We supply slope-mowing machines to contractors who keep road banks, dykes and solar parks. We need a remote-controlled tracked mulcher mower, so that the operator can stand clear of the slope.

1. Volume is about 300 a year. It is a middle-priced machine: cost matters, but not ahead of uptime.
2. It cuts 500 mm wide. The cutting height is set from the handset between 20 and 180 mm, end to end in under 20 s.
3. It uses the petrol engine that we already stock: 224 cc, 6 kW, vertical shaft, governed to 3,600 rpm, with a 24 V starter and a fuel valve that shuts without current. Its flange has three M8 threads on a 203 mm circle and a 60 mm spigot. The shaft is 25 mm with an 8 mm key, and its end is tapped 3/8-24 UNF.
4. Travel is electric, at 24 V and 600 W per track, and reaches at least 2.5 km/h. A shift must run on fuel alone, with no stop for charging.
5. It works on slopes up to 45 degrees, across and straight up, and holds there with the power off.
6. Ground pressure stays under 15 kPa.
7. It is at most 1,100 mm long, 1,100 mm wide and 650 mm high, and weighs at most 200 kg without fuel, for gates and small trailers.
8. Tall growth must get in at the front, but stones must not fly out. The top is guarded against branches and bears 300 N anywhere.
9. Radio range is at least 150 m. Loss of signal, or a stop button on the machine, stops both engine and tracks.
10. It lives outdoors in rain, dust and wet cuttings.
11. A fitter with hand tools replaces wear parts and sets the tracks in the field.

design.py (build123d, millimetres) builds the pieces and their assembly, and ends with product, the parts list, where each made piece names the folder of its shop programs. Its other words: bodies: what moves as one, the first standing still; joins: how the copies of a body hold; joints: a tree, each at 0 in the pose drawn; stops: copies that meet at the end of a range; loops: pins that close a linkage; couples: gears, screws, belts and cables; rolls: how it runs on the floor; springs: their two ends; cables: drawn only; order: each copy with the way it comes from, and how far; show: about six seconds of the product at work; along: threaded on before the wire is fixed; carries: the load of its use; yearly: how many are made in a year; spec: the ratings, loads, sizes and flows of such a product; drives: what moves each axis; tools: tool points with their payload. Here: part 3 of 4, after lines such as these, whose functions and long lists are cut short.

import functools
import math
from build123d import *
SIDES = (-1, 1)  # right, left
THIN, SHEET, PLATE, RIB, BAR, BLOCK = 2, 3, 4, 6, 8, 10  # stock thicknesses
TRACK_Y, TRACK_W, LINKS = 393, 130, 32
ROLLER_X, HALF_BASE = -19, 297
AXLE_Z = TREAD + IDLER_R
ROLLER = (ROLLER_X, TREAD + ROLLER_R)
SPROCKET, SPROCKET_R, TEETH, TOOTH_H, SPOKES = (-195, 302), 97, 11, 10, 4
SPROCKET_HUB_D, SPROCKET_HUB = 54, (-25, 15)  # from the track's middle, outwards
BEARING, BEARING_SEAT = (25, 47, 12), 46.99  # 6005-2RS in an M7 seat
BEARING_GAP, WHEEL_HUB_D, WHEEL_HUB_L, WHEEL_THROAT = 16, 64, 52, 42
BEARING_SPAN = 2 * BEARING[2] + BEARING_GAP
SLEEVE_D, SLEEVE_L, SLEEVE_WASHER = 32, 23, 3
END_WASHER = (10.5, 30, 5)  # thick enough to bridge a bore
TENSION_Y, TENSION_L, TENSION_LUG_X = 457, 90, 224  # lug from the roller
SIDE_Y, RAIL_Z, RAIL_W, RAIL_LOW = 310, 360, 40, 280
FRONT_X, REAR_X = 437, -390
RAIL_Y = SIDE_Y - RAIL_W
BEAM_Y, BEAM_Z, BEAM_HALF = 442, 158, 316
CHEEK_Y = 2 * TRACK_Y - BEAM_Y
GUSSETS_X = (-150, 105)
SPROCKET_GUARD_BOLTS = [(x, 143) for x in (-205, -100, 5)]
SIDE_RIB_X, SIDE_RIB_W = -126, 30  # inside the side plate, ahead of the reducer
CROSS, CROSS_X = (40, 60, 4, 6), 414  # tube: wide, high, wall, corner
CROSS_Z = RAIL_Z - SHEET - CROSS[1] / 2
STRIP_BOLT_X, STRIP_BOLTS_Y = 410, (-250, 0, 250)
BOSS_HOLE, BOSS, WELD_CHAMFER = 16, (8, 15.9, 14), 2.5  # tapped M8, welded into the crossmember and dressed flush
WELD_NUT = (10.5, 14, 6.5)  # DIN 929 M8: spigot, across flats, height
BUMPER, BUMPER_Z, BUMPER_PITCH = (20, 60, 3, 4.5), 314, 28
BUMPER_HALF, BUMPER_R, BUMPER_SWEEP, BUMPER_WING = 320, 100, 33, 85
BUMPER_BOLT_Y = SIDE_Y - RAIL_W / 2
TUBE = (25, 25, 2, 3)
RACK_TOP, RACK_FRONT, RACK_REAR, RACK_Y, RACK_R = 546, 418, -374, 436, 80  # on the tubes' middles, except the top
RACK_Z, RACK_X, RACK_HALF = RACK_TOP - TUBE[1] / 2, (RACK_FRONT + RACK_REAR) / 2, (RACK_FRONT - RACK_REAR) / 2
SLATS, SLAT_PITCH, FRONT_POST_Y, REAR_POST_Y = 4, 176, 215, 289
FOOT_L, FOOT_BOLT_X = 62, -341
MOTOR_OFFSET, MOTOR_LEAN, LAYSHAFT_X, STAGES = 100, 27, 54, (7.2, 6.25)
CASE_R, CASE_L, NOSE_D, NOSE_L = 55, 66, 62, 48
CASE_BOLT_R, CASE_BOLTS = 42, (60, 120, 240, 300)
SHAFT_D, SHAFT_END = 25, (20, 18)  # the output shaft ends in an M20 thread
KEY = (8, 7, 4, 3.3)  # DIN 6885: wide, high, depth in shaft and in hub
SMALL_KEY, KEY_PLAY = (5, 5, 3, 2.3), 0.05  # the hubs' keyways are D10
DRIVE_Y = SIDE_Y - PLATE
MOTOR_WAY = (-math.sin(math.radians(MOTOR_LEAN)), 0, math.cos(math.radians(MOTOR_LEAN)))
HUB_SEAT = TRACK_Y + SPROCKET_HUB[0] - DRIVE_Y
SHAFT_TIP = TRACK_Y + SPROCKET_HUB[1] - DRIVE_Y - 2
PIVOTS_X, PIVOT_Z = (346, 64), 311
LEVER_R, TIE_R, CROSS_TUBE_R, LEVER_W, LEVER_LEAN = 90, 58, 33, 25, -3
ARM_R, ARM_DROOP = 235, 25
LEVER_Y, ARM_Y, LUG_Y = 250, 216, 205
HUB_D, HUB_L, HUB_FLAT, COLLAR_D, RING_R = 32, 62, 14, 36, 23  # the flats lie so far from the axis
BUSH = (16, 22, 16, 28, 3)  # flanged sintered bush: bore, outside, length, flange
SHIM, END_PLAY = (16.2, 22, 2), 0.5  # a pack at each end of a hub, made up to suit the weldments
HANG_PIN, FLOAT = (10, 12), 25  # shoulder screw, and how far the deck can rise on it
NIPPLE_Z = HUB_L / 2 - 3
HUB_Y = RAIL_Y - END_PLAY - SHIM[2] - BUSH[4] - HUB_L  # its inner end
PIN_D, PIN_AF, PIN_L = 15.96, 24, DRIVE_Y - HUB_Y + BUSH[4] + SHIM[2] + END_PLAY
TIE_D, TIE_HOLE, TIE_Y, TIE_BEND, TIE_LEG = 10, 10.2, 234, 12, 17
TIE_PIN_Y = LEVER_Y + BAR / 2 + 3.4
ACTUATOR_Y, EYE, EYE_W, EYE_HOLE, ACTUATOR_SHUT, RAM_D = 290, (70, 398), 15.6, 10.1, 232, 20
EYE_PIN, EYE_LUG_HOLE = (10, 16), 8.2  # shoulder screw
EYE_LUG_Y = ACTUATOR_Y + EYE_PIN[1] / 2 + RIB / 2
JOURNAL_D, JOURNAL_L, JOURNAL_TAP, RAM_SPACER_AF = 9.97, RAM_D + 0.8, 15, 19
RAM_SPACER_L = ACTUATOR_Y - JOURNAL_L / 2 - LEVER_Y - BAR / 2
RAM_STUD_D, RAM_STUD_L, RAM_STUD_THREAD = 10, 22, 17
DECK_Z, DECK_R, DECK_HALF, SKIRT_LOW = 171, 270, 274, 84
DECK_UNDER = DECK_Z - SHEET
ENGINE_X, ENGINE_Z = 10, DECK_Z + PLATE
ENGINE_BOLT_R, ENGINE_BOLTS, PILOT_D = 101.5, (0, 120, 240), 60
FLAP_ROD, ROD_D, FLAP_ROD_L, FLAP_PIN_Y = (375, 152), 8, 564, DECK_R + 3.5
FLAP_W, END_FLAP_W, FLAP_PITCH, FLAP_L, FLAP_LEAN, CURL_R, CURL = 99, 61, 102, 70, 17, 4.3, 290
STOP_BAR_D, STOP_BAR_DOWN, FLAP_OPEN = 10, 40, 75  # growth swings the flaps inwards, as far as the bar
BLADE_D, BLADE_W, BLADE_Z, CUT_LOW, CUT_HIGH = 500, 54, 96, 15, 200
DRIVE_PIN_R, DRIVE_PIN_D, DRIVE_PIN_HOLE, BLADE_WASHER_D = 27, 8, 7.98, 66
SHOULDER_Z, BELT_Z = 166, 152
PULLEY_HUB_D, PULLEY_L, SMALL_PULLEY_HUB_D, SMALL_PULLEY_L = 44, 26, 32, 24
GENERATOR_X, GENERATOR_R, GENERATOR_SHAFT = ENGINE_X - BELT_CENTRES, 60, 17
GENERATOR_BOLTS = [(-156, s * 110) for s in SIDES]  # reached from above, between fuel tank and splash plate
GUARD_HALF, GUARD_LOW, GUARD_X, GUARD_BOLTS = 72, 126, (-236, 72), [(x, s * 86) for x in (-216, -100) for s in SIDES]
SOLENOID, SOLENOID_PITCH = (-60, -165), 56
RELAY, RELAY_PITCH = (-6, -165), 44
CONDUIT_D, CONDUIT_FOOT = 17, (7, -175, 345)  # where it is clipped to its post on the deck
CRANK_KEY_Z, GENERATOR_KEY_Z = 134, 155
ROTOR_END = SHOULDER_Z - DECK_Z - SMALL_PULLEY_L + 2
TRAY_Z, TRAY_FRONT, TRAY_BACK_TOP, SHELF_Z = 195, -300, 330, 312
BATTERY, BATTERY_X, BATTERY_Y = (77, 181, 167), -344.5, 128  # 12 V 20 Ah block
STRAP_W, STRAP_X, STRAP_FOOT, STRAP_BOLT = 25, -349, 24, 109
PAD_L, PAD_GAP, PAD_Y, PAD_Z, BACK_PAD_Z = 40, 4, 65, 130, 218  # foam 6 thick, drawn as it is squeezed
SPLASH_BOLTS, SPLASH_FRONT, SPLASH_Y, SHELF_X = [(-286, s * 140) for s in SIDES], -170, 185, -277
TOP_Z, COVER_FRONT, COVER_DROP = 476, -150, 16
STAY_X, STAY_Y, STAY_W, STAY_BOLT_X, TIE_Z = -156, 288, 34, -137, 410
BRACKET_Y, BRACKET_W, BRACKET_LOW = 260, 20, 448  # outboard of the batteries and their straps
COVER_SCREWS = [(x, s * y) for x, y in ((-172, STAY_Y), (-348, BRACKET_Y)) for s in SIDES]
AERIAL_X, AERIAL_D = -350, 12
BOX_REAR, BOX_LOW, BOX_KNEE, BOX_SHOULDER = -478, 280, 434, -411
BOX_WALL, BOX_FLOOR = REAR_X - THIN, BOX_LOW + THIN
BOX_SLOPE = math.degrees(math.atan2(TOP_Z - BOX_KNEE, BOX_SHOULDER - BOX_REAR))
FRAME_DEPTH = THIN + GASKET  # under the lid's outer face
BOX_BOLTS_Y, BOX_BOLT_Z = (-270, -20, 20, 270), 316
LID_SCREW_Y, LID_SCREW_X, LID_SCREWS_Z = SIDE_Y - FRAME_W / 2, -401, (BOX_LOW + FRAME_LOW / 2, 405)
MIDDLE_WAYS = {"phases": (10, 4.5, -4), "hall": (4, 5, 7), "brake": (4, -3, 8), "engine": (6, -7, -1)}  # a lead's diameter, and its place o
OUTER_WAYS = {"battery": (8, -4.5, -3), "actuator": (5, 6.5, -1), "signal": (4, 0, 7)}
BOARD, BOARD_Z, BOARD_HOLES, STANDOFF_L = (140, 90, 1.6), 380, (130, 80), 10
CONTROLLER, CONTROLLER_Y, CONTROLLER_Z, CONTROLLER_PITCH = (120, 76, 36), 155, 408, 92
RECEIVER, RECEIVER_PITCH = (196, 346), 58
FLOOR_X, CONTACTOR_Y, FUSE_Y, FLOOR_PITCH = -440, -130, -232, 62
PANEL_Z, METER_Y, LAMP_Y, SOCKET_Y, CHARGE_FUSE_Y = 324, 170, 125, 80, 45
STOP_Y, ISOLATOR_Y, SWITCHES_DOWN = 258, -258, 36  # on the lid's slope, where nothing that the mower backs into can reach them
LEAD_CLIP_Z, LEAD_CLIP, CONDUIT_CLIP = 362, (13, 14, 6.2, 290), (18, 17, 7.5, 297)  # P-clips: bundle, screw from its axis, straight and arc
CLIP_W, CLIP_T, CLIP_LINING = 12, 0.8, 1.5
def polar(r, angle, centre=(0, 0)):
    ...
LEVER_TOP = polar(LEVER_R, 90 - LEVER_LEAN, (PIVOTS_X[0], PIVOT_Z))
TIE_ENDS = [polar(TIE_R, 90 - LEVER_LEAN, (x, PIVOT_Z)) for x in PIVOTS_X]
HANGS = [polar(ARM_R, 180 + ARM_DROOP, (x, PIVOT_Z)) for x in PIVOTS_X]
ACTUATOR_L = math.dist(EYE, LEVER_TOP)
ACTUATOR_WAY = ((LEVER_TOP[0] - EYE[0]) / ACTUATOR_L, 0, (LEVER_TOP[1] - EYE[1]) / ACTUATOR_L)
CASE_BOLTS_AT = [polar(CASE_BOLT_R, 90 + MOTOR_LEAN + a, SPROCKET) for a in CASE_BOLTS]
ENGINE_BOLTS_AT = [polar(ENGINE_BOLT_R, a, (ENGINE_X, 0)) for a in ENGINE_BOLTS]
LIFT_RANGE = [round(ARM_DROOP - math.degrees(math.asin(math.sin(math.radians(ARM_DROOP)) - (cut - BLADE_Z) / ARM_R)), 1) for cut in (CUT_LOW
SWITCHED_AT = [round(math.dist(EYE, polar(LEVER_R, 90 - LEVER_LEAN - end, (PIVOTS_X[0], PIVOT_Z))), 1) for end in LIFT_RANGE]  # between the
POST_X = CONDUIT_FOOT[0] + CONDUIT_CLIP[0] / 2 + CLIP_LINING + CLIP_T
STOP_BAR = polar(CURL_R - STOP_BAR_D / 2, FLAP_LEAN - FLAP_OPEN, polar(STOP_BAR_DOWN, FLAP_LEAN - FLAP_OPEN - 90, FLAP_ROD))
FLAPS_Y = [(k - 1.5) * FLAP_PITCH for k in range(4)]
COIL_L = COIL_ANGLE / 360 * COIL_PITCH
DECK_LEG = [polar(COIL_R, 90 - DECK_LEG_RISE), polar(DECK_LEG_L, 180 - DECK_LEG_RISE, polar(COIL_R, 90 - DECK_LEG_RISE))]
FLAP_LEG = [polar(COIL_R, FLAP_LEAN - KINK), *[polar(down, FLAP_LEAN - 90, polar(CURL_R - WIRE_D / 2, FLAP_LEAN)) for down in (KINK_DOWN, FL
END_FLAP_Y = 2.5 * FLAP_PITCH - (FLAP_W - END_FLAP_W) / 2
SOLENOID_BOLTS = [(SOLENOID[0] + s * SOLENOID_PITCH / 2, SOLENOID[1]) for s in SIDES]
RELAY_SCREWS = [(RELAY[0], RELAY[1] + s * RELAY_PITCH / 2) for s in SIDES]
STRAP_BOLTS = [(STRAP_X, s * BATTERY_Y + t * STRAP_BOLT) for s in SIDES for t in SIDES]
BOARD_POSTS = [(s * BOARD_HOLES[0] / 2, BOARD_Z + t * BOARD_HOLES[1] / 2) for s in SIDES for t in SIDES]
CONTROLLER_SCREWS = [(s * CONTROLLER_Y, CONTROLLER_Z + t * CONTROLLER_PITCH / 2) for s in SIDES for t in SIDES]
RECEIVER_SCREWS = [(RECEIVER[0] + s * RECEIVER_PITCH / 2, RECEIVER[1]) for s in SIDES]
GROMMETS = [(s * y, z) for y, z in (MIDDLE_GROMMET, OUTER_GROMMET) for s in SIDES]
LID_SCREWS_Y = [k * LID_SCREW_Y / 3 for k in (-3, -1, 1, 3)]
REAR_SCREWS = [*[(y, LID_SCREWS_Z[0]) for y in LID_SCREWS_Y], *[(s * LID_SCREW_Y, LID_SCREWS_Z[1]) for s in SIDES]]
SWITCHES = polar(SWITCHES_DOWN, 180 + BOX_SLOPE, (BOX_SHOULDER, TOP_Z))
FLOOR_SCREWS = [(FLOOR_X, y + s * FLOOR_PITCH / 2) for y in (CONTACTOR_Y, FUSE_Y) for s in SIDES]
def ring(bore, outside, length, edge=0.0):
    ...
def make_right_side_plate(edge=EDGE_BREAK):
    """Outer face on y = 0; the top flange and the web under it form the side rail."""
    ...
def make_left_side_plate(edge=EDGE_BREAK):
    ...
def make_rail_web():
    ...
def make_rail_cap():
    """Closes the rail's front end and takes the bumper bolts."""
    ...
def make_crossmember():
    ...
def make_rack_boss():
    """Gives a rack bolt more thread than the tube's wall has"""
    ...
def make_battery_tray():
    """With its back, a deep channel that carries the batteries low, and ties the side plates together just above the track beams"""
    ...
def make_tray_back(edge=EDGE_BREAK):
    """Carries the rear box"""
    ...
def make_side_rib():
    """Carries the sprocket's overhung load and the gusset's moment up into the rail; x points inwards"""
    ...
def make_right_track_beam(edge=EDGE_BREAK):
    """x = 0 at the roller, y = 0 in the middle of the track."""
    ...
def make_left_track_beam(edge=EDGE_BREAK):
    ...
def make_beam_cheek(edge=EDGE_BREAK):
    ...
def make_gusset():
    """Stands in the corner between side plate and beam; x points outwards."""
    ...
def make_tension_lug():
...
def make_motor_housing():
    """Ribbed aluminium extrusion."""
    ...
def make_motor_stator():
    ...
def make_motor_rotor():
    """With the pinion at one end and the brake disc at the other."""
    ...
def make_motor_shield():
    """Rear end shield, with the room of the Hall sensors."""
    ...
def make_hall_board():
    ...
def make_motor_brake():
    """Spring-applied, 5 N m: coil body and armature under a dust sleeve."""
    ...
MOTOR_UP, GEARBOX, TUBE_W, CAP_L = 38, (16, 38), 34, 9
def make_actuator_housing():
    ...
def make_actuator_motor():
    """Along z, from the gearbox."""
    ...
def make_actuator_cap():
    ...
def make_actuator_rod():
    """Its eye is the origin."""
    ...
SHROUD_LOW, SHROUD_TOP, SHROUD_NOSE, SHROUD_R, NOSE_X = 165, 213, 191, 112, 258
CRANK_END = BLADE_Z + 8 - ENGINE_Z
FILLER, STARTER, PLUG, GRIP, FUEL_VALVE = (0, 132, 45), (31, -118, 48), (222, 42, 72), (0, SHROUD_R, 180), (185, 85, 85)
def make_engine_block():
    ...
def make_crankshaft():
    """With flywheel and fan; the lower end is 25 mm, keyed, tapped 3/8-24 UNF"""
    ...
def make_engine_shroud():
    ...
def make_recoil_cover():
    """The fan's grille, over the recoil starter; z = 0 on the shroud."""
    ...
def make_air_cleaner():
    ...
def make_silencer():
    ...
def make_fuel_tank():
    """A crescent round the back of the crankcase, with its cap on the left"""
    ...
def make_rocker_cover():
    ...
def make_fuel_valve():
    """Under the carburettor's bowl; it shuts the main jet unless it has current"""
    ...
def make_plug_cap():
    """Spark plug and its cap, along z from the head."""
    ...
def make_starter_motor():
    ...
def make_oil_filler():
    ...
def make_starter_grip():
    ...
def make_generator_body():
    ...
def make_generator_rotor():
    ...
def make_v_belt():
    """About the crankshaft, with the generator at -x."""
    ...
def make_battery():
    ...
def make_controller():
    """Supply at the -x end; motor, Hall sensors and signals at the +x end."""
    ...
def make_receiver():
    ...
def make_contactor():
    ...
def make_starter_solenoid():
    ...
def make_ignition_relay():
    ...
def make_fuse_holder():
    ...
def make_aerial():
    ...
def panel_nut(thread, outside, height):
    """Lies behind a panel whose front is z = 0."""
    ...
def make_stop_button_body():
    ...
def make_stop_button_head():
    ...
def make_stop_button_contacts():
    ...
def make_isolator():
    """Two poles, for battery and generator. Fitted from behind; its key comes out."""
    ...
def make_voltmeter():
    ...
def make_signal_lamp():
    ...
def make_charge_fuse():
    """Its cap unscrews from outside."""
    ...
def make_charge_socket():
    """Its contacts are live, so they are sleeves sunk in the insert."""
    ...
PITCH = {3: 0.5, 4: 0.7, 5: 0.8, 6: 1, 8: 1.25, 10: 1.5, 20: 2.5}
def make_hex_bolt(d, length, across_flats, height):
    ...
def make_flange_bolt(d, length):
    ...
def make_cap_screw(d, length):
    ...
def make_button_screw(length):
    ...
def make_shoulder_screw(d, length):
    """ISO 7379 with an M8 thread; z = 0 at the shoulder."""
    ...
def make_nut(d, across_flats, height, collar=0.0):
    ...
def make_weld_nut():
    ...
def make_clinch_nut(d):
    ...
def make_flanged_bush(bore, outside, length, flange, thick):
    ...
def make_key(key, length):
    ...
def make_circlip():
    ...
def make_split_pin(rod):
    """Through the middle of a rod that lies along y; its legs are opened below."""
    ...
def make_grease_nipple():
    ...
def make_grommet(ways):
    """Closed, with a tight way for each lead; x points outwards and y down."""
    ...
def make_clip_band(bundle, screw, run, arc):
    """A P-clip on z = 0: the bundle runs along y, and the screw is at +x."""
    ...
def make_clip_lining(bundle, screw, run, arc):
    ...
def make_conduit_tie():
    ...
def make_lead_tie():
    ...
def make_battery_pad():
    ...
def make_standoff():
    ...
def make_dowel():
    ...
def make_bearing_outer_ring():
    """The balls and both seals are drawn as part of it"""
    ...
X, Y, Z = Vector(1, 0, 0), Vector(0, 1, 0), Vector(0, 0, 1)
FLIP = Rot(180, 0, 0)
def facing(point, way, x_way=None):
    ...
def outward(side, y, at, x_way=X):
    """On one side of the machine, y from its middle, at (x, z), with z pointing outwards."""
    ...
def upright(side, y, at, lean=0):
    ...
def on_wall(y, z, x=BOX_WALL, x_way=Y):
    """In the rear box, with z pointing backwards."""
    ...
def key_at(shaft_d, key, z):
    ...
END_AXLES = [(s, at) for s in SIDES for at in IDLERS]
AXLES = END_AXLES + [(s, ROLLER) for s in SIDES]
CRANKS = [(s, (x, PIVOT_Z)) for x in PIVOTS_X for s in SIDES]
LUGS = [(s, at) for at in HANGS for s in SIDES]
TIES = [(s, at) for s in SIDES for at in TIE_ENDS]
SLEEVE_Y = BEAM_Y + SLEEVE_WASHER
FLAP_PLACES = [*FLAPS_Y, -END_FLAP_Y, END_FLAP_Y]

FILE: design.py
BATTERY_Z = TRAY_Z + SHEET
FLAT_WAY = tuple(Vector(PIVOTS_X[0] - LEVER_TOP[0], 0, PIVOT_Z - LEVER_TOP[1]).normalized())  # the hubs' flats and nipples lie opposite the levers

if __name__ == "__main__":
    tooth_x, tooth_z = polar(1, tooth_angle())
    wheels = [outward(s, TRACK_Y, at) for s, at in AXLES]
    bearings = [wheel * Pos(0, 0, z) for wheel in wheels for z in (-BEARING_SPAN / 2, BEARING_GAP / 2)]
    tensioners = [facing((ROLLER_X + end * TENSION_LUG_X, s * BEAM_Y, AXLE_Z), X * end, Y * s) for s in SIDES for end in (1, -1)]
    tension_screws = [lug * Pos(TENSION_Y - BEAM_Y, 0, 0) for lug in tensioners]
    reducers = [outward(s, DRIVE_Y, SPROCKET, MOTOR_WAY) for s in SIDES]
    motors = [reducer * Pos(MOTOR_OFFSET, 0, 0) for reducer in reducers]
    shafts = [outward(s, DRIVE_Y, SPROCKET, (tooth_x, 0, tooth_z)) for s in SIDES]
    sprockets = [shaft * Pos(0, 0, TRACK_Y - DRIVE_Y) for shaft in shafts]
    hubs = [outward(s, HUB_Y, at, FLAT_WAY) for s, at in CRANKS]
    end_washers = [*[outward(s, SLEEVE_Y + SLEEVE_L, at) for s, at in END_AXLES], *[outward(s, BEAM_Y, ROLLER) for s in SIDES]]
    pivot_washers = [outward(s, SIDE_Y, at) for s, at in CRANKS]
    actuators = [facing((EYE[0], s * ACTUATOR_Y, EYE[1]), Vector(ACTUATOR_WAY).cross(Y), ACTUATOR_WAY) for s in SIDES]
    engine, generator = Pos(ENGINE_X, 0, ENGINE_Z), Pos(GENERATOR_X, 0, DECK_Z)
    panel = {y: on_wall(y, PANEL_Z, BOX_REAR) for y in (METER_Y, LAMP_Y, SOCKET_Y, CHARGE_FUSE_Y)} | {y: on_slope(y) for y in (STOP_Y, ISOLATOR_Y)}
    lid_screws = [*[on_wall(y, z, BOX_REAR) for y, z in REAR_SCREWS], *[Pos(LID_SCREW_X, y, TOP_Z) for y in LID_SCREWS_Y]]
    grommets = [on_wall(y, z) if y > 0 else facing((REAR_X, y, z), X, -Y) for y, z in GROMMETS]
    lead_clip = facing((REAR_X, 0, LEAD_CLIP_Z), X, Y)
    conduit_clip = facing((POST_X, *CONDUIT_FOOT[1:]), -X, Y)
    pads = [*[Pos(0, s * PAD_Y, BATTERY[2]) for s in SIDES], *[outward(s, BATTERY[1] / 2, (0, PAD_Z)) for s in SIDES]]
    bumper = Pos(FRONT_X + BUMPER[0] / 2, 0, BUMPER_Z)
    cap_way, cap_x = polar(1, 90 + BUMPER_SWEEP), polar(1, BUMPER_SWEEP)

    def each(places, piece):
        return [place * piece for place in places]

    assembly = Compound(children=[
        Pos(0, -SIDE_Y, 0) * make_right_side_plate(),  # Right side plate-1
        Pos(0, SIDE_Y, 0) * make_left_side_plate(),  # Left side plate-1
        *each([Pos(0, s * (RAIL_Y + PLATE / 2), 0) for s in SIDES], make_rail_web()),  # Rail web
        *each([Pos(FRONT_X, s * BUMPER_BOLT_Y, 0) for s in SIDES], make_rail_cap()),  # Rail cap
        Pos(CROSS_X, 0, CROSS_Z) * make_crossmember(),  # Crossmember-1
        *each([Pos(STRIP_BOLT_X, y, RAIL_Z - SHEET - BOSS[2]) for y in STRIP_BOLTS_Y], make_rack_boss()),  # Rack boss
        *each([*[Pos(FOOT_BOLT_X, s * REAR_POST_Y, RAIL_Z - PLATE) * FLIP for s in SIDES], *[Pos(x, y, DECK_UNDER) * FLIP for x, y in GENERATOR_BOLTS]], make_weld_nut()),  # Weld nut
        *each([Pos(STAY_BOLT_X, s * STAY_Y, RAIL_Z - PLATE) * FLIP for s in SIDES], make_clinch_nut(6)),  # Rail nut
        Pos() * make_battery_tray(),  # Battery tray-1
        Pos() * make_tray_back(),  # Tray back-1
        *each([Pos(SIDE_RIB_X, s * DRIVE_Y, 0) * Rot(0, 0, -s * 90) for s in SIDES], make_side_rib()),  # Side rib
        Pos(ROLLER_X, -TRACK_Y, 0) * make_right_track_beam(),  # Right track beam-1
        Pos(ROLLER_X, TRACK_Y, 0) * make_left_track_beam(),  # Left track beam-1
        *each([Pos(ROLLER_X, s * (CHEEK_Y + PLATE / 2), 0) for s in SIDES], make_beam_cheek()),  # Beam cheek
        *each([Pos(x, s * SIDE_Y, BEAM_Z) * Rot(0, 0, s * 90) for s in SIDES for x in GUSSETS_X], make_gusset()),  # Gusset
        *each(tensioners, make_tension_lug()),  # Tension lug
        *each([upright(s, EYE_LUG_Y, EYE) for s in SIDES], make_actuator_lug()),  # Actuator lug

        *each(wheels[:4], make_idler()),  # Idler
        *each(wheels[4:], make_roller()),  # Roller
        *each(bearings, ring(BEARING[0], 31.8, BEARING[2])),  # Bearing inner ring
        *each(bearings, make_bearing_outer_ring()),  # Bearing outer ring
        *each([wheel * Pos(0, 0, -BEARING_GAP / 2) for wheel in wheels], make_bearing_spacer()),  # Bearing spacer
        *each([wheel * Pos(0, 0, BEARING_SPAN / 2) for wheel in wheels], make_circlip()),  # Circlip
        *each([wheel * turn * Pos(0, 0, BEARING_SPAN / 2) for wheel in wheels for turn in (FLIP, Pos())], make_wheel_spacer()),  # Wheel spacer
        *each([outward(s, CHEEK_Y, at) for s, at in END_AXLES], make_idler_axle()),  # Idler axle
        *each([outward(s, CHEEK_Y, ROLLER) for s in SIDES], make_roller_axle()),  # Roller axle
        *each([outward(s, BEAM_Y, at) for s, at in END_AXLES], ring(21, 37, SLEEVE_WASHER)),  # Sleeve washer
        *each([outward(s, SLEEVE_Y, at) for s, at in END_AXLES], make_tension_sleeve()),  # Tension sleeve
        *each(end_washers, make_end_washer()),  # End washer
        *each(pivot_washers, ring(10.5, 30, 2.5)),  # Pivot washer
        *each([*[washer * Pos(0, 0, END_WASHER[2]) for washer in end_washers], *[washer * Pos(0, 0, 2.5) for washer in pivot_washers]], make_hex_bolt(10, 25, 16, 6.4)),  # End bolt
        *each([screw * Pos(0, 0, HALF_BASE - SLEEVE_D / 2 - TENSION_L - TENSION_LUG_X) * FLIP for screw in tension_screws], make_cap_screw(10, TENSION_L)),  # Tension screw
        *each([screw * FLIP * Pos(0, 0, BLOCK / 2) for screw in tension_screws], make_nut(10, 16, 8.4)),  # Tension nut
        *each([Pos(0, s * TRACK_Y, 0) * Rot(90, 0, 0) for s in SIDES], make_track()),  # Track
        *each([Pos(0, s * (BEAM_Y + SHEET / 2), 0) for s in SIDES], make_sprocket_guard()),  # Sprocket guard
        *each([outward(s, BEAM_Y - PLATE, at) * FLIP for s in SIDES for at in SPROCKET_GUARD_BOLTS], make_clinch_nut(6)),  # Guard nut
        *each([outward(s, BEAM_Y + SHEET, at) for s in SIDES for at in SPROCKET_GUARD_BOLTS], make_flange_bolt(6, 12)),  # Guard bolt

        *each(reducers, make_reducer_case()),  # Reducer case
        *each(reducers, make_reducer_cover()),  # Reducer cover
        *each([reducer * Pos(0, 0, z) for reducer in reducers for z in (25, CAVITY[0] - 15)], make_output_bearing()),  # Output bearing
        *each([reducer * Pos(0, 0, NOSE_L - 7) for reducer in reducers], make_output_seal()),  # Output seal
        *each(shafts, make_output_shaft()),  # Output shaft
        *each([reducer * Pos(LAYSHAFT_X, 0, 0) for reducer in reducers], make_layshaft()),  # Layshaft
        *each(motors, make_motor_housing()),  # Motor housing
        *each(motors, make_motor_stator()),  # Motor stator
        *each(motors, make_motor_rotor()),  # Motor rotor
        *each(motors, make_motor_shield()),  # Motor shield
        *each(motors, make_hall_board()),  # Hall sensors
        *each(motors, make_motor_brake()),  # Motor brake
        *each([outward(s, SIDE_Y, at) for s in SIDES for at in CASE_BOLTS_AT], make_flange_bolt(8, 16)),  # Reducer bolt
        *each([shaft * key_at(SHAFT_D, KEY, HUB_SEAT + 19) for shaft in shafts], make_key(KEY, 32)),  # Sprocket key
        *each(sprockets, make_sprocket()),  # Sprocket
        *each([sprocket * Pos(0, 0, SPROCKET_HUB[1]) for sprocket in sprockets], ring(21, 37, SLEEVE_WASHER)),  # Sprocket washer
        *each([sprocket * Pos(0, 0, SPROCKET_HUB[1] + SLEEVE_WASHER) for sprocket in sprockets], make_nut(SHAFT_END[0], 30, 10)),  # Sprocket nut

        *each(hubs, make_lift_hub()),  # Lift hub
        *each([upright(s, LEVER_Y, at, LEVER_LEAN) for s, at in CRANKS[:2]], make_front_lever()),  # Front lever
        *each([upright(s, LEVER_Y, at, LEVER_LEAN) for s, at in CRANKS[2:]], make_rear_lever()),  # Rear lever
        *each([upright(s, ARM_Y, at, -ARM_DROOP) for s, at in CRANKS], make_lift_arm()),  # Lift arm
        outward(1, -BAR / 2 - LEVER_Y, polar(CROSS_TUBE_R, 90 - LEVER_LEAN, CRANKS[0][1])) * make_cross_tube(),  # Cross tube-1
        *each([hub * end for hub in hubs for end in (FLIP, Pos(0, 0, HUB_L))], make_flanged_bush(*BUSH)),  # Hub bush
        *each([hub * facing((COLLAR_D / 2, 0, NIPPLE_Z), X) for hub in hubs], make_grease_nipple()),  # Grease nipple
        *each([outward(s, DRIVE_Y - PIN_L, at) for s, at in CRANKS], make_pivot_pin()),  # Pivot pin
        *each([hub * end * Pos(0, 0, BUSH[4] + END_PLAY) for hub in hubs for end in (FLIP, Pos(0, 0, HUB_L))], ring(*SHIM)),  # Hub shim
        *each([outward(s, ARM_Y - BLOCK / 2, at) * FLIP for s, at in LUGS], make_shoulder_screw(*HANG_PIN)),  # Shoulder screw
        *each([upright(s, TIE_Y, TIE_ENDS[1]) * Rot(90 - s * 90, 0, 0) for s in SIDES], make_tie_rod()),  # Tie rod
        *each([outward(s, LEVER_Y + BAR / 2 + 0.4, at) for s, at in TIES], ring(10.5, 20, 2)),  # Tie washer
        *each([upright(s, TIE_PIN_Y, at) for s, at in TIES], make_split_pin(TIE_D)),  # Split pin
        *each(actuators, make_actuator_housing()),  # Actuator housing
        *each([actuator * facing((GEARBOX[1], 0, MOTOR_UP), X) for actuator in actuators], make_actuator_motor()),  # Actuator motor
        *each(actuators, make_actuator_cap()),  # Actuator cap
        *each([actuator * Pos(ACTUATOR_L, 0, 0) for actuator in actuators], make_actuator_rod()),  # Actuator rod
        *each([outward(s, EYE_LUG_Y - RIB / 2, EYE) * FLIP for s in SIDES], make_shoulder_screw(*EYE_PIN)),  # Eye bolt
        *each([outward(s, EYE_LUG_Y + RIB / 2, EYE) for s in SIDES], make_nut(8, 13, 6.8)),  # Eye nut
        *each([outward(s, ACTUATOR_Y + JOURNAL_L / 2, LEVER_TOP) for s in SIDES], make_flange_bolt(6, 12)),  # Ram bolt
        *each([outward(s, LEVER_Y + BAR / 2, LEVER_TOP) for s in SIDES], make_ram_spacer()),  # Ram spacer
        *each([outward(s, LEVER_Y - BAR / 2, LEVER_TOP) * FLIP for s in SIDES], make_nut(RAM_STUD_D, 16, 8.4, 3)),  # Lock nut

        Pos() * make_deck_top(),  # Deck top-1
        Pos(ENGINE_X, 0, 0) * make_deck_skirt(),  # Deck skirt-1
        Pos(ENGINE_X, 0, DECK_Z) * make_engine_plate(),  # Engine plate-1
        *each([upright(s, LUG_Y, at) for s, at in LUGS], make_deck_lug()),  # Deck lug
        outward(1, 0, STOP_BAR) * make_stop_bar(),  # Stop bar-1
        outward(1, 0, FLAP_ROD, Z) * make_flap_rod(),  # Flap rod-1
        *each([upright(1, y, FLAP_ROD, -FLAP_LEAN) for y in FLAPS_Y], make_flap()),  # Flap
        *each([upright(s, END_FLAP_Y, FLAP_ROD, -FLAP_LEAN) for s in SIDES], make_end_flap()),  # End flap
        *each([upright(1, y, FLAP_ROD) for y in FLAP_PLACES], make_flap_spring()),  # Flap spring
        *each([Pos(0, k * FLAP_PITCH, 0) for k in range(-2, 3)], make_flap_hanger()),  # Flap hanger
        *each([outward(s, DECK_R + 0.3, FLAP_ROD) for s in SIDES], ring(8.4, 24, 2)),  # Rod washer
        *each([upright(s, FLAP_PIN_Y, FLAP_ROD) for s in SIDES], make_split_pin(ROD_D)),  # Rod pin

        engine * make_engine_block(),  # Engine block-1
        engine * make_crankshaft(),  # Crankshaft-1
        engine * make_engine_shroud(),  # Engine shroud-1
        engine * Pos(0, 0, SHROUD_TOP) * make_recoil_cover(),  # Recoil cover-1
        engine * make_air_cleaner(),  # Air cleaner-1
        engine * make_silencer(),  # Silencer-1
        engine * make_fuel_tank(),  # Fuel tank-1
        engine * make_rocker_cover(),  # Rocker cover-1
        engine * facing(PLUG, Y) * make_plug_cap(),  # Plug cap-1
        engine * Pos(*FUEL_VALVE) * make_fuel_valve(),  # Fuel valve-1
        engine * Pos(*STARTER) * make_starter_motor(),  # Starter motor-1
        engine * Pos(*FILLER) * make_oil_filler(),  # Oil filler-1
        engine * facing(GRIP, Y) * make_starter_grip(),  # Starter grip-1
        *each([Pos(x, y, DECK_UNDER) * FLIP for x, y in ENGINE_BOLTS_AT], make_flange_bolt(8, 30)),  # Engine bolt
        Pos(ENGINE_X, 0, 0) * key_at(SHAFT_D, KEY, CRANK_KEY_Z) * make_key(KEY, 50),  # Crankshaft key-1
        Pos(ENGINE_X, 0, SHOULDER_Z) * make_engine_pulley(),  # Engine pulley-1
        Pos(ENGINE_X, 0, BLADE_Z + PLATE) * make_blade_hub(),  # Blade hub-1
        *each([Pos(ENGINE_X, s * DRIVE_PIN_R, BLADE_Z) for s in SIDES], make_dowel()),  # Drive pin
        Pos(ENGINE_X, 0, BLADE_Z) * Rot(0, 0, 90) * make_blade(),  # Blade-1
        Pos(ENGINE_X, 0, BLADE_Z) * FLIP * make_blade_washer(),  # Blade washer-1
        Pos(ENGINE_X, 0, BLADE_Z - RIB) * FLIP * make_hex_bolt(9.525, 38, 14.3, 6),  # Blade bolt-1
        generator * make_generator_body(),  # Generator body-1
        generator * make_generator_rotor(),  # Generator rotor-1
        Pos(GENERATOR_X, 0, 0) * key_at(GENERATOR_SHAFT, SMALL_KEY, GENERATOR_KEY_Z) * make_key(SMALL_KEY, 16),  # Generator key-1
        Pos(GENERATOR_X, 0, SHOULDER_Z) * make_generator_pulley(),  # Generator pulley-1
        Pos(GENERATOR_X, 0, SHOULDER_Z - SMALL_PULLEY_L) * FLIP * ring(8.4, 24, 2),  # Pulley washer-1
        Pos(GENERATOR_X, 0, SHOULDER_Z - SMALL_PULLEY_L - 2) * FLIP * make_flange_bolt(8, 16),  # Pulley bolt-1
        *each([Pos(x, y, DECK_Z + BAR) for x, y in GENERATOR_BOLTS], make_flange_bolt(8, 20)),  # Generator bolt
        Pos(ENGINE_X, 0, BELT_Z) * make_v_belt(),  # V-belt-1
        Pos() * make_belt_guard(),  # Belt guard-1
        Pos(POST_X, CONDUIT_FOOT[1], 0) * make_conduit_post(),  # Conduit post-1
        conduit_clip * make_clip_band(*CONDUIT_CLIP),  # Conduit clip-1
        conduit_clip * make_clip_lining(*CONDUIT_CLIP),  # Conduit clip lining-1
        Pos(*SOLENOID, DECK_Z) * make_starter_solenoid(),  # Starter solenoid-1
        facing((*RELAY, DECK_Z), Z, Y) * make_ignition_relay(),  # Ignition relay-1
        *each([Pos(x, y, DECK_UNDER) * FLIP for x, y in RELAY_SCREWS], make_clinch_nut(4)),  # Relay nut
        *each([Pos(x, y, DECK_Z + THIN) for x, y in RELAY_SCREWS], make_cap_screw(4, 8)),  # Relay screw
        *each([*[Pos(x, y, DECK_Z) for x, y in GUARD_BOLTS], *[Pos(x, y, DECK_UNDER) * FLIP for x, y in SOLENOID_BOLTS]], make_clinch_nut(6)),  # Deck nut
        *each([*[Pos(x, y, DECK_UNDER - THIN) * FLIP for x, y in GUARD_BOLTS], *[Pos(x, y, DECK_Z + THIN) for x, y in SOLENOID_BOLTS]], make_flange_bolt(6, 12)),  # Deck bolt

        *each([Pos(RACK_X, 0, RACK_Z) * Rot(0, 0, a) for a in (0, 180)], make_rack_hoop()),  # Rack hoop
        *each([facing((RACK_X, (k - (SLATS - 1) / 2) * SLAT_PITCH, RACK_Z), X) for k in range(SLATS)], make_rack_slat()),  # Rack slat
        *each([Pos(RACK_FRONT, s * FRONT_POST_Y, (RAIL_Z + RACK_TOP - TUBE[1]) / 2) for s in SIDES], make_front_post()),  # Front post
        *each([Pos(RACK_REAR, s * REAR_POST_Y, (RAIL_Z + PLATE + RACK_TOP - TUBE[1]) / 2) for s in SIDES], make_rear_post()),  # Rear post
        Pos() * make_foot_strip(),  # Foot strip-1
        *each([Pos(RACK_REAR, s * REAR_POST_Y, RAIL_Z) for s in SIDES], make_rear_foot()),  # Rear foot
        *each([*[Pos(STRIP_BOLT_X, y, RAIL_Z) for y in STRIP_BOLTS_Y], *[Pos(FOOT_BOLT_X, s * REAR_POST_Y, RAIL_Z + PLATE) for s in SIDES]], make_flange_bolt(8, 16)),  # Rack bolt
        bumper * make_bumper(),  # Bumper-1
        *each([bumper * facing((BUMPER_END[0], s * BUMPER_END[1], 0), (cap_way[0], s * cap_way[1], 0), (cap_x[0], s * cap_x[1], 0)) for s in SIDES], make_bumper_cap()),  # Bumper cap
        *each([bumper * facing((-BUMPER[0] / 2, s * BUMPER_BOLT_Y, t * BUMPER_PITCH / 2), X) for s in SIDES for t in SIDES], make_crush_tube()),  # Crush tube
        *each([bumper * facing((BUMPER[0] / 2, s * BUMPER_BOLT_Y, t * BUMPER_PITCH / 2), X) for s in SIDES for t in SIDES], make_flange_bolt(8, 30)),  # Bumper bolt

        *each([Pos(BATTERY_X, s * BATTERY_Y, BATTERY_Z) for s in SIDES], make_battery()),  # Battery
        *each([Pos(STRAP_X, s * BATTERY_Y, BATTERY_Z) for s in SIDES], make_battery_strap()),  # Battery strap
        *each([*[Pos(STRAP_X, s * BATTERY_Y, BATTERY_Z) * pad for s in SIDES for pad in pads], *[facing((REAR_X + SHEET, s * BATTERY_Y, BACK_PAD_Z), X, Z) for s in SIDES]], make_battery_pad()),  # Battery pad
        *each([*[Pos(x, y, TRAY_Z) * FLIP for x, y in STRAP_BOLTS], *[on_wall(y, BOX_BOLT_Z, REAR_X + SHEET) * FLIP for y in BOX_BOLTS_Y]], make_clinch_nut(6)),  # Tray nut
        *each([*[Pos(x, y, BATTERY_Z + THIN) for x, y in STRAP_BOLTS], *[on_wall(y, BOX_BOLT_Z) for y in BOX_BOLTS_Y], *[Pos(STAY_BOLT_X, s * STAY_Y, RAIL_Z + SHEET) for s in SIDES]], make_flange_bolt(6, 12)),  # Bay bolt
        Pos(0, 0, SHELF_Z) * make_splash_plate(),  # Splash plate-1
        *each([Pos(x, y, SHELF_Z + THIN) for x, y in SPLASH_BOLTS], make_clinch_nut(6)),  # Splash nut
        *each([Pos(x, y, SHELF_Z - SHEET) * FLIP for x, y in SPLASH_BOLTS], make_flange_bolt(6, 12)),  # Splash bolt
        *each([Pos(0, s * STAY_Y, 0) for s in SIDES], make_cover_stay()),  # Cover stay
        Pos(STAY_X, -STAY_Y, TIE_Z) * make_conduit_tie(),  # Conduit tie-1
        Pos(STAY_X, STAY_Y, TIE_Z) * make_lead_tie(),  # Lead tie-1
        Pos() * make_motor_cover(),  # Motor cover-1
        Pos(AERIAL_X, 0, TOP_Z) * make_aerial(),  # Aerial-1
        Pos(AERIAL_X, 0, TOP_Z) * panel_nut(AERIAL_D, 18, 4),  # Aerial nut-1
        Pos() * make_box_body(),  # Box body-1
        *each([Pos(0, s * (SIDE_Y - THIN / 2), 0) for s in SIDES], make_box_end()),  # Box end
        Pos() * make_box_frame(),  # Box frame-1
        *each([Pos(0, s * BRACKET_Y, 0) for s in SIDES], make_cover_bracket()),  # Cover bracket
        Pos() * make_lid_gasket(),  # Lid gasket-1
        Pos() * make_box_lid(),  # Box lid-1
        *each([*[Pos(x, y, TOP_Z - THIN - SHEET) * FLIP for x, y in COVER_SCREWS], *[screw * Pos(0, 0, -FRAME_DEPTH - THIN) * FLIP for screw in lid_screws]], make_clinch_nut(5)),  # Cover nut
        *each([*[Pos(x, y, TOP_Z) for x, y in COVER_SCREWS], *lid_screws], make_button_screw(10)),  # Cover screw
        lead_clip * make_clip_band(*LEAD_CLIP),  # Lead clip-1
        lead_clip * make_clip_lining(*LEAD_CLIP),  # Lead clip lining-1
        on_wall(LEAD_CLIP[1], LEAD_CLIP_Z) * make_clinch_nut(5),  # Clip nut-1
        *each([clip * Pos(size[1], 0, 2 * CLIP_T + 0.2) for clip, size in ((conduit_clip, CONDUIT_CLIP), (lead_clip, LEAD_CLIP))], make_button_screw(8)),  # Clip screw
        *each(grommets[:2], make_grommet(MIDDLE_WAYS)),  # Grommet
        *each(grommets[2:], make_grommet(OUTER_WAYS)),  # Outer grommet
        *each([on_wall(s * CONTROLLER_Y, CONTROLLER_Z, x_way=Y * -s) for s in SIDES], make_controller()),  # Motor controller
        on_wall(*RECEIVER) * make_receiver(),  # Receiver-1
        facing((FLOOR_X, CONTACTOR_Y, BOX_FLOOR), Z, Y) * make_contactor(),  # Contactor-1
        facing((FLOOR_X, FUSE_Y, BOX_FLOOR), Z, Y) * make_fuse_holder(),  # Main fuse-1
        *each([*[on_wall(y, z, REAR_X) * FLIP for y, z in CONTROLLER_SCREWS + RECEIVER_SCREWS], *[Pos(x, y, BOX_LOW) * FLIP for x, y in FLOOR_SCREWS]], make_clinch_nut(4)),  # Box nut
        *each([*[on_wall(y, z, BOX_WALL - THIN) for y, z in CONTROLLER_SCREWS + RECEIVER_SCREWS], *[Pos(x, y, BOX_FLOOR + THIN) for x, y in FLOOR_SCREWS]], make_cap_screw(4, 8)),  # Box screw
        *each([on_wall(y, z, REAR_X) for y, z in BOARD_POSTS], make_standoff()),  # Standoff
        on_wall(0, BOARD_Z, REAR_X - STANDOFF_L, -Y) * make_control_board(),  # Control board-1
        *each([on_wall(y, z, REAR_X - STANDOFF_L - BOARD[2]) for y, z in BOARD_POSTS], make_cap_screw(3, 6)),  # Board screw
        panel[STOP_Y] * make_stop_button_body(),  # Stop button body-1
        panel[STOP_Y] * make_stop_button_head(),  # Stop button head-1
        panel[STOP_Y] * make_stop_button_contacts(),  # Stop button contacts-1
        panel[ISOLATOR_Y] * make_isolator(),  # Isolator-1

        panel[METER_Y] * make_voltmeter(),  # Voltmeter-1
        panel[LAMP_Y] * make_signal_lamp(),  # Signal lamp-1
        *each([panel[STOP_Y], panel[METER_Y], panel[LAMP_Y], panel[ISOLATOR_Y] * Pos(0, 0, -THIN) * FLIP], panel_nut(22, 29, 6)),  # Panel nut
        panel[SOCKET_Y] * make_charge_socket(),  # Charge socket-1
        panel[CHARGE_FUSE_Y] * make_charge_fuse(),  # Charge fuse-1
        *each([panel[SOCKET_Y] * Pos(0, 0, -THIN) * FLIP, panel[CHARGE_FUSE_Y]], panel_nut(16, 21, 3)),  # Socket nut
    ])


# The product
TEAL, BLACK, ZINC, S235, S355 = "#0f8fa8 paint", "#1c1a1a paint", "zinc steel", "mild steel S235", "structural steel S355"
HANDS = [(1, -1, "right"), (2, 1, "left")]  # number of the copy, side, name
WHEEL_NAMES = ["right front idler", "right rear idler", "left front idler", "left rear idler", "right roller", "left roller"]
WHEEL_COPIES = ["Idler-1", "Idler-2", "Idler-3", "Idler-4", "Roller-1", "Roller-2"]
FLAP_COPIES = ["Flap-1", "Flap-2", "Flap-3", "Flap-4", "End flap-1", "End flap-2"]


def made(material, finish, *names):
    return {name: {"folder": name.lower().replace(" ", "_"), "material": material, "finish": finish} for name in names}


def standard(bought, *names, **words):
    return {name: {"bought": bought, **words} for name in names}


def part(bought, material, finish, grams, **words):
    return {"bought": bought, "material": material, "finish": finish, "grams": grams, **words}


def unit(bought, parts):
    return {name: part(bought, *words[:3], **({"threads": words[3]} if words[3:] else {})) for name, words in parts.items()}


def thread(male, d, start, end, at=(0, 0), pitch=None):
    return {"male": male, "d": d, "pitch": pitch or PITCH[d], "from": [*at, start], "to": [*at, end]}


def flange_bolts(d, length, grams, *names):
    return {name: part(f"hex flange bolt M{d} x {length}, class 8.8, zinc plated, DIN 6921", "steel, class 8.8", ZINC, grams, threads=[thread(True, d, -2 * PITCH[d], -length)]) for name in names}


def copies(name, *numbers):
    """Those numbers of a piece; a range gives all in it."""
    return [f"{name}-{n}" for number in numbers for n in (number if isinstance(number, range) else [number])]


def one_of(number, *names):
    return [f"{name}-{number}" for name in names]


def upto(count, first=1):
    return range(first, count + 1)


def hinge(name, on, moves, at, axis=Y, **words):
    return {"name": name, "type": "hinge", "on": on, "moves": moves, "at": list(at), "axis": list(axis), **words}


def spot(side, y, at):
    return [at[0], side * y, at[1]]


def put(names, way=None, travel=40, **words):
    return {"put": [names] if isinstance(names, str) else list(names), **({"from": list(way), "travel": travel} if way else {}), **words}


def group(name, steps, way=None, travel=40, **words):
    return [{"group": name, "steps": steps}, put("@" + name, way, travel, **words)]


def joined(how, base, *others):
    return [[other, base, how] for other in others]


GEARMOTOR = unit("brushless motor 24 V 600 W 3000 rpm with 45:1 helical gearbox, Hall sensors and 5 N m spring brake", {
    "Reducer case": ("aluminium", BLACK, 1100, [thread(False, 8, 0, -16, polar(CASE_BOLT_R, a)) for a in CASE_BOLTS]),
    "Reducer cover": ("aluminium", BLACK, 550),
    "Output bearing": ("steel", "steel", 130),
    "Output seal": ("rubber NBR", "black rubber", 15),
    "Output shaft": ("steel", "steel", 1500, [thread(True, SHAFT_END[0], SHAFT_TIP, SHAFT_TIP + SHAFT_END[1])]),
    "Layshaft": ("steel", "steel", 510),
    "Motor housing": ("aluminium", "aluminium", 600),
    "Motor stator": ("steel", "copper", 1500),
    "Motor rotor": ("steel", "steel", 1000),
    "Motor shield": ("aluminium", BLACK, 300),
    "Hall sensors": ("FR4", "green plastic", 12),
    "Motor brake": ("steel", BLACK, 900)})
ACTUATOR = unit(f"linear actuator 24 V 3 A 1500 N, 6 mm/s, self-locking lead screw, eyes 10, adjustable end switches, set on the finished mower to about {SWITCHED_AT[0]:.0f} and {SWITCHED_AT[1]:.0f} between the eyes", {
    "Actuator housing": ("aluminium", "aluminium", 520),
    "Actuator motor": ("steel", ZINC, 330),
    "Actuator cap": ("PA6", "black plastic", 25),
    "Actuator rod": ("aluminium", "aluminium", 220)})
ENGINE = unit("single-cylinder petrol engine 224 cc 6 kW, governed to 3600 rpm, vertical shaft 25 mm, automatic choke, 24 V starter and fuel valve, recoil start", {
    "Engine block": ("aluminium", "aluminium", 7200, [thread(False, 8, 0, 22, polar(ENGINE_BOLT_R, a)) for a in ENGINE_BOLTS]),
    "Crankshaft": ("steel", "steel", 5200, [thread(False, 9.525, CRANK_END, CRANK_END + 36, pitch=1.058)]),
    "Engine shroud": ("PP", "#262626 plastic", 450),
    "Recoil cover": ("steel", BLACK, 650),
    "Air cleaner": ("PP", "black plastic", 400),
    "Silencer": ("steel", BLACK, 1000),
    "Fuel tank": ("HDPE", "black plastic", 450),
    "Rocker cover": ("aluminium", "aluminium", 150),
    "Plug cap": ("rubber", "black rubber", 70),
    "Fuel valve": ("steel", ZINC, 60),
    "Starter motor": ("steel", BLACK, 950),
    "Oil filler": ("PA6", "yellow plastic", 50),
    "Starter grip": ("PP", "black plastic", 30)})
GENERATOR = unit("generator 28 V 36 A 1 kW with rectifier and regulator, shaft 17 mm, slotted foot", {
    "Generator body": ("aluminium", "aluminium", 2550),
    "Generator rotor": ("steel", "steel", 2200, [thread(False, 8, ROTOR_END, ROTOR_END + 20)])})
WHEEL_BEARING = unit("sealed ball bearing 6005-2RS, 25 x 47 x 12", {
    "Bearing inner ring": ("steel", "steel", 26),
    "Bearing outer ring": ("steel", "steel", 54)})
CLIPS = {name: words for clip, size, grams in (("Lead clip", LEAD_CLIP, 6.1), ("Conduit clip", CONDUIT_CLIP, 7.3)) for name, words in unit(f"rubber-lined steel P-clip for {size[0]} mm, band 12 wide, M5 hole {size[1]} from the middle", {
    clip: ("zinc steel", ZINC, grams),
    f"{clip} lining": ("rubber", "black rubber", round(grams / 4, 1))}).items()}
STOP_BUTTON = unit("sealed latching emergency stop button for a 22 mm hole, mushroom head, 2 NC contacts 10 A", {
    "Stop button body": ("PA6", "black plastic", 14, [thread(True, 22, -0.5, -13, pitch=1.5)]),
    "Stop button head": ("PA6", "red plastic", 16),
    "Stop button contacts": ("PA6", "dark grey plastic", 28)})

PIECES = {
    **made(S355, TEAL, "Right side plate", "Left side plate", "Right track beam", "Left track beam", "Side rib", "Actuator lug"),
    **made(S355, BLACK, "Front lever", "Rear lever", "Lift arm"),
    **made(S355, ZINC, "Tie rod", "Blade washer"),
    **made(S235, TEAL, "Rail web", "Rail cap", "Crossmember", "Rack boss", "Battery tray", "Tray back", "Beam cheek", "Gusset", "Tension lug",
           "Cover stay", "Motor cover", "Cover bracket", "Box body", "Box end", "Box frame", "Box lid"),
    **made(S235, BLACK, "Lift hub", "Flap hanger", "Conduit post", "Cross tube", "Deck top", "Deck skirt", "Engine plate", "Deck lug", "Stop bar", "Flap", "End flap", "Belt guard",
           "Rack hoop", "Rack slat", "Front post", "Rear post", "Foot strip", "Rear foot", "Bumper", "Bumper cap", "Battery strap", "Splash plate", "Sprocket guard"),
    **made(S235, ZINC, "Flap rod"),
    **made("cast iron", BLACK, "Idler", "Roller"),
    **made("ductile iron", BLACK, "Sprocket"),
    **made("steel C45", ZINC, "Idler axle", "Roller axle", "End washer", "Pivot pin", "Ram spacer", "Blade hub"),
    **made("free-cutting steel 11SMnPb30", ZINC, "Wheel spacer", "Bearing spacer", "Tension sleeve", "Crush tube", "Engine pulley", "Generator pulley"),
    **made("wear steel 450 HB", BLACK, "Blade"),
    **made("stainless spring steel 301", "stainless steel", "Flap spring"),
    **made("FR4", "green plastic", "Control board"),
    **GEARMOTOR, **ACTUATOR, **ENGINE, **GENERATOR, **WHEEL_BEARING, **CLIPS, **STOP_BUTTON,
    "Track": part("rubber track 130 x 60 x 32 with steel cores", "rubber", "#2b2827 rubber", 11000),
    "V-belt": part("cogged raw-edge V-belt AX, 13 x 8, datum length 630", "rubber", "black rubber", 63, flexible=True),
    "Battery": part("sealed lead battery 12 V 20 Ah, 181 x 77 x 167, M5 terminals", "ABS", "black plastic", 6000),
    "Motor controller": part("brushless motor controller 24 V 40 A, 70 A peak, Hall inputs, reverse and hold inputs, tacho and fault outputs", "aluminium", "aluminium", 420),
    "Receiver": part("radio receiver 2.4 GHz, 6 channels, 5 V, with failsafe", "ABS", "black plastic", 20),
    "Aerial": part("puck aerial 2.4 GHz, M12 stud", "ABS", "black plastic", 45, threads=[thread(True, AERIAL_D, 0, -14, pitch=1)]),
    "Aerial nut": part("panel nut M12 x 1", "brass", "nickel", 4, threads=[thread(False, AERIAL_D, -THIN, -THIN - 4, pitch=1)]),
    "Contactor": part("DC contactor 150 A, coil 24 V", "PA6", "black plastic", 300),
    "Starter solenoid": part("starter solenoid 100 A, coil 24 V", "steel", ZINC, 170),
    "Ignition relay": part("sealed changeover relay 20 A, coil 24 V, in a holder with two ears", "PA6", "black plastic", 45),
    "Main fuse": part("bolt-down fuse 80 A 32 V in its holder", "PA6", "black plastic", 60),
    "Charge fuse": part("panel fuse holder M16 x 1 with a 10 A 32 V fuse", "PA6", "black plastic", 14, threads=[thread(True, 16, -0.5, -12, pitch=1)]),
    **standard("cable tie 4.8 x 200, nylon, 220 N", "Conduit tie", "Lead tie", material="pa66", finish="natural white nylon", grams=1.2, flexible=True),
    "Battery pad": part("self-adhesive EPDM foam pad 25 x 40 x 6", "foam", "black rubber", 0.8),
    "Lid gasket": part("self-adhesive closed-cell EPDM foam tape 30 x 3, 1.7 m, trimmed to the frame", "foam", "black rubber", 20),
    "Weld nut": part("hexagon weld nut M8, DIN 929", "steel", "steel", 6, threads=[thread(False, 8, -0.9, WELD_NUT[2])]),
    "Isolator": part("two-pole battery isolator switch 2 x 100 A with key, sealed M22 neck", "PA6", "red plastic", 130, threads=[thread(True, 22, -THIN, 16, pitch=1.5)]),
    "Voltmeter": part("panel voltmeter 22 mm, 6 to 60 V DC", "PC", "black plastic", 20, threads=[thread(True, 22, -0.5, -15, pitch=1.5)]),
    "Signal lamp": part("signal lamp 22 mm, LED, 24 V AC/DC, red, screw terminals", "PC", "red plastic", 20, threads=[thread(True, 22, -0.5, -15, pitch=1.5)]),
    "Panel nut": part("panel nut M22 x 1.5", "PA6", "black plastic", 2, threads=[thread(False, 22, -THIN, -THIN - 6, pitch=1.5)]),
    "Charge socket": part("keyed charging socket for a 16 mm hole, 3 female contacts, 7 A", "zinc", "nickel", 12, threads=[thread(True, 16, -THIN, 9.5, pitch=1)]),
    "Socket nut": part("panel nut M16 x 1", "brass", "nickel", 3, threads=[thread(False, 16, -THIN, -THIN - 3, pitch=1)]),
    **{name: part(f"closed rubber grommet for a 30 mm hole in a 2 mm panel, punched for leads of {', '.join(str(way[0]) for way in ways.values())}", "rubber", "black rubber", 6, flexible=True)
       for name, ways in (("Grommet", MIDDLE_WAYS), ("Outer grommet", OUTER_WAYS))},
    "Circlip": part("bore circlip DIN 472 47 x 1.75, groove 49.5 x 1.85", "spring steel", "blackened steel", 6.5, flexible=True),
    "Split pin": part("split pin 2 x 20, zinc plated, legs opened", "steel", ZINC, 0.5),
    "Rod pin": part("split pin 2 x 16, zinc plated, legs opened", "steel", ZINC, 0.4),
    "Sprocket key": part("parallel key DIN6885 A 8 x 7 x 32, steel C45", "steel C45", "steel", 13.3),
    "Crankshaft key": part("parallel key DIN6885 A 8 x 7 x 50, steel C45", "steel C45", "steel", 21.2),
    "Generator key": part("parallel key DIN6885 A 5 x 5 x 16, steel C45", "steel C45", "steel", 2.9),
    **{name: part(f"shoulder screw {d} x {length}, M8, ISO 7379, 12.9", "steel, class 12.9", "blackened steel", grams, threads=[thread(True, 8, -2.8, -13)])
       for name, (d, length), grams in (("Shoulder screw", HANG_PIN, 21.6), ("Eye bolt", EYE_PIN, 24))},
    "Hub bush": part("flanged sintered bush 16 x 22 x 16, flange 28 x 3", "sintered bronze", "bronze", 23.6),
    "Hub shim": part("pack of shim rings DIN 988, 16 x 22, 2 thick as drawn", "steel", "steel", 2.7),
    "Tension screw": part("socket cap screw M10 x 90, threaded to the head, class 8.8", "steel, class 8.8", "blackened steel", 58, threads=[thread(True, 10, -2 * PITCH[10], -TENSION_L)]),
    "Grease nipple": part("straight grease nipple with M6 x 1 thread", "steel", ZINC, 3.1, threads=[thread(True, 6, 0, -5.5)]),
    "Blade bolt": part("hex blade bolt 3/8-24 UNF x 1 1/2, grade 8", "steel, class 10.9", ZINC, 28, threads=[thread(True, 9.525, 0, -38, pitch=1.058)]),
    **standard("large or penny washer ISO7093 M10, 30 x 2.5, zinc steel", "Pivot washer", material="steel", finish=ZINC, grams=12.2),
    **standard("large or penny washer ISO7093 M8, 24 x 2, zinc steel", "Rod washer", "Pulley washer", material="steel", finish=ZINC, grams=6.2),
    **flange_bolts(8, 16, 15.9, "Reducer bolt", "Pulley bolt", "Rack bolt"),
    **flange_bolts(8, 20, 17.2, "Generator bolt"),
    **flange_bolts(8, 30, 20.3, "Engine bolt", "Bumper bolt"),
    **flange_bolts(6, 12, 7.5, "Deck bolt", "Bay bolt", "Splash bolt", "Ram bolt", "Guard bolt"),
    **standard("ISO7089 M20", "Sleeve washer", "Sprocket washer"),
    **standard("ISO7089 M10", "Tie washer"),
    **standard("ISO4017 M10x25", "End bolt"),
    **standard("ISO4762 M4x8", "Box screw", "Relay screw"),
    **standard("ISO4762 M3x6", "Board screw"),
    **standard("ISO7380 M5x10", "Cover screw", finish=ZINC),
    **standard("ISO7380 M5x8", "Clip screw", finish=ZINC),
    **standard("ISO4032 M10", "Tension nut"),
    **standard("ISO4032 M8", "Eye nut"),
    **standard("ISO4035 M20", "Sprocket nut"),
    **standard("ISO7040 M10", "Lock nut"),
    **standard("ISO2338 8x16", "Drive pin"),
    **standard("CLINCH M6", "Deck nut", "Tray nut", "Splash nut", "Rail nut", "Guard nut"),
    **standard("CLINCH M5", "Cover nut", "Clip nut"),
    **standard("CLINCH M4", "Box nut", "Relay nut"),
    **standard("STANDOFF M3x10", "Standoff"),
}
PIECES["Ram spacer"]["threads"] = [thread(True, RAM_STUD_D, RAM_STUD_THREAD - RAM_STUD_L, -RAM_STUD_L), thread(False, 6, RAM_SPACER_L + JOURNAL_L, RAM_SPACER_L + JOURNAL_L - JOURNAL_TAP)]


def crank(k):
    """Hub, arm, hang pin, bushes and nipple of the crank with that number."""
    return [*one_of(k, "Lift hub", "Lift arm", "Shoulder screw", "Grease nipple"), *copies("Hub bush", 2 * k - 1, 2 * k)]


BODIES = {
    "chassis": ["Right side plate-1", "Left side plate-1"],
    "front crank": [*crank(1), *crank(2), "Cross tube-1", *one_of(1, "Front lever", "Ram bolt", "Ram spacer"), *one_of(2, "Front lever", "Ram bolt", "Ram spacer"), *copies("Lock nut", 1, 2)],
    "deck": [*one_of(1, "Deck top", "Deck skirt", "Engine plate", "Stop bar", "Flap rod", "Generator body", "V-belt", "Belt guard", "Starter solenoid", "Ignition relay", *[n for n in ENGINE if n != "Crankshaft"]),
             *copies("Deck lug", upto(4)), *copies("Flap hanger", upto(5)), *copies("Flap spring", upto(6)), *copies("Rod washer", 1, 2), *copies("Rod pin", 1, 2), *copies("Weld nut", 3, 4), *copies("Relay nut", 1, 2), *copies("Relay screw", 1, 2),
             *one_of(1, "Conduit post", "Conduit clip", "Conduit clip lining", "Clip screw"), *copies("Engine bolt", upto(3)), *copies("Generator bolt", 1, 2), *copies("Deck nut", upto(6)), *copies("Deck bolt", upto(6))],
    "blade": [*one_of(1, "Crankshaft", "Crankshaft key", "Engine pulley", "Blade hub", "Blade", "Blade washer", "Blade bolt"), *copies("Drive pin", 1, 2)],
    "generator": one_of(1, "Generator rotor", "Generator key", "Generator pulley", "Pulley washer", "Pulley bolt"),
    "stop button": ["Stop button head-1"],
    **{name: [wheel, f"Circlip-{k}", *copies("Bearing outer ring", 2 * k - 1, 2 * k)] for k, (name, wheel) in enumerate(zip(WHEEL_NAMES, WHEEL_COPIES), 1)},
    **{f"flap {k}": [leaf] for k, leaf in enumerate(FLAP_COPIES, 1)},
}
JOINTS = [
    hinge("lift", "chassis", "front crank", spot(-1, LEVER_Y, CRANKS[0][1]), range=LIFT_RANGE),  # ended by the actuators' switches
    hinge("deck hang", "front crank", "deck", spot(-1, ARM_Y, HANGS[0])),  # its weight keeps the deck at the top of its four slots; the float is left out of the joints
    hinge("blade", "deck", "blade", (ENGINE_X, 0, ENGINE_Z), -Z),
    hinge("generator", "deck", "generator", (GENERATOR_X, 0, DECK_Z), -Z),
    {"name": "stop button", "type": "slide", "on": "chassis", "moves": "stop button", "at": spot(1, STOP_Y, SWITCHES), "axis": spot(1, 0, polar(1, BOX_SLOPE - 90)), "range": [0, 5], "holds_by": one_of(1, "Stop button head", "Stop button body")},
    # To set the track, each idler also slides 24 in and 20 out, and the generator slides to set the belt; all are drawn set and clamped
    *[hinge(name, "chassis", name, spot(s, TRACK_Y, at)) for name, (s, at) in zip(WHEEL_NAMES, AXLES)],
    *[hinge(f"flap {k}", "deck", f"flap {k}", spot(1, y, FLAP_ROD), range=[0, FLAP_OPEN], holds_by="load") for k, y in enumerate(FLAP_PLACES, 1)],
]
STOPS = [{"joint": f"flap {k}", "at": at, "between": [leaf, stop]} for k, leaf in enumerate(FLAP_COPIES, 1) for at, stop in ((0, "Deck top-1"), (FLAP_OPEN, "Stop bar-1"))]
SPRINGS = [{"copy": f"Flap spring-{k}", "from": ["deck", list(Vector(spot(1, y - COIL_L / 2, FLAP_ROD)) + Vector(spot(1, 0, DECK_LEG[-1])))],
            "to": [f"flap {k}", list(Vector(spot(1, y + COIL_L / 2, FLAP_ROD)) + Vector(spot(1, 0, FLAP_LEG[-1])))]} for k, y in enumerate(FLAP_PLACES, 1)]
COUPLES = [{"follows": "generator", "drive": "blade", "between": ["Generator pulley-1", "Engine pulley-1"], "belt": "V-belt-1"}]
DRIVES = [
    # Both rams push, 1,500 N each on the levers at their greatest lean, and what holds is their self-locking screws, not a brake
    {"joint": "lift", "by": ["Actuator housing-1", "Actuator rod-1"], "rated": 238, "peak": 238, "speed": 3.8, "brake": True},
    {"joint": "blade", "by": ["Engine block-1", "Crankshaft-1"], "rated": 15, "peak": 16, "speed": 21600},
]
LOOPS = []
JOINS = [
    *joined("weld", "Deck top-1", "Deck skirt-1", "Engine plate-1", "Conduit post-1", *copies("Deck lug", upto(4)), *copies("Flap hanger", upto(5)), *copies("Weld nut", 3, 4)),
    *joined("weld", "Stop bar-1", "Deck skirt-1", *copies("Flap hanger", upto(5))),
    *joined("weld", "Crossmember-1", *copies("Rack boss", upto(3))),
    *joined("weld", "Cross tube-1", *copies("Front lever", 1, 2)),
    *joined("weld", "Rack hoop-1", "Rack hoop-2", *copies("Rack slat", upto(SLATS)), *copies("Front post", 1, 2)),
    *joined("weld", "Rack hoop-2", *copies("Rack slat", upto(SLATS)), *copies("Rear post", 1, 2)),
    *joined("weld", "Foot strip-1", *copies("Front post", 1, 2)),
    *joined("weld", "Bumper-1", *copies("Bumper cap", 1, 2)),
    *joined("weld", "Box body-1", "Box frame-1", *copies("Box end", 1, 2), *copies("Cover bracket", 1, 2)),
    *joined("weld", "Box frame-1", *copies("Box end", 1, 2)),
    *joined("press", "Box frame-1", *copies("Cover nut", upto(14, 5))),
    *joined("glue", "Box frame-1", "Lid gasket-1"),
    *joined("press", "Blade hub-1", *copies("Drive pin", 1, 2)),
    *joined("press", "Deck top-1", *copies("Deck nut", upto(6)), *copies("Relay nut", 1, 2)),
    *joined("weld", "Battery tray-1", "Tray back-1"),
    *joined("press", "Battery tray-1", *copies("Tray nut", upto(4))),
    *joined("press", "Tray back-1", *copies("Tray nut", upto(8, 5))),
    *joined("glue", "Tray back-1", *copies("Battery pad", 9, 10)),
    *joined("press", "Box body-1", *copies("Box nut", upto(10)), *copies("Standoff", upto(4)), "Clip nut-1"),
    *joined("press", "Splash plate-1", *copies("Splash nut", 1, 2)),
    *joined("tie", "Cover stay-1", "Conduit tie-1"),
    *joined("tie", "Cover stay-2", "Lead tie-1"),
    *joined("snap", "Box body-1", *copies("Grommet", 1, 2), *copies("Outer grommet", 1, 2)),
]
for k, lever_copy in enumerate([*copies("Front lever", 1, 2), *copies("Rear lever", 1, 2)], 1):
    JOINS += [*joined("weld", f"Lift hub-{k}", lever_copy, f"Lift arm-{k}"), *joined("press", f"Lift hub-{k}", *copies("Hub bush", 2 * k - 1, 2 * k))]
for k, wheel_copy in enumerate(WHEEL_COPIES, 1):
    JOINS += joined("press", wheel_copy, *copies("Bearing outer ring", 2 * k - 1, 2 * k))
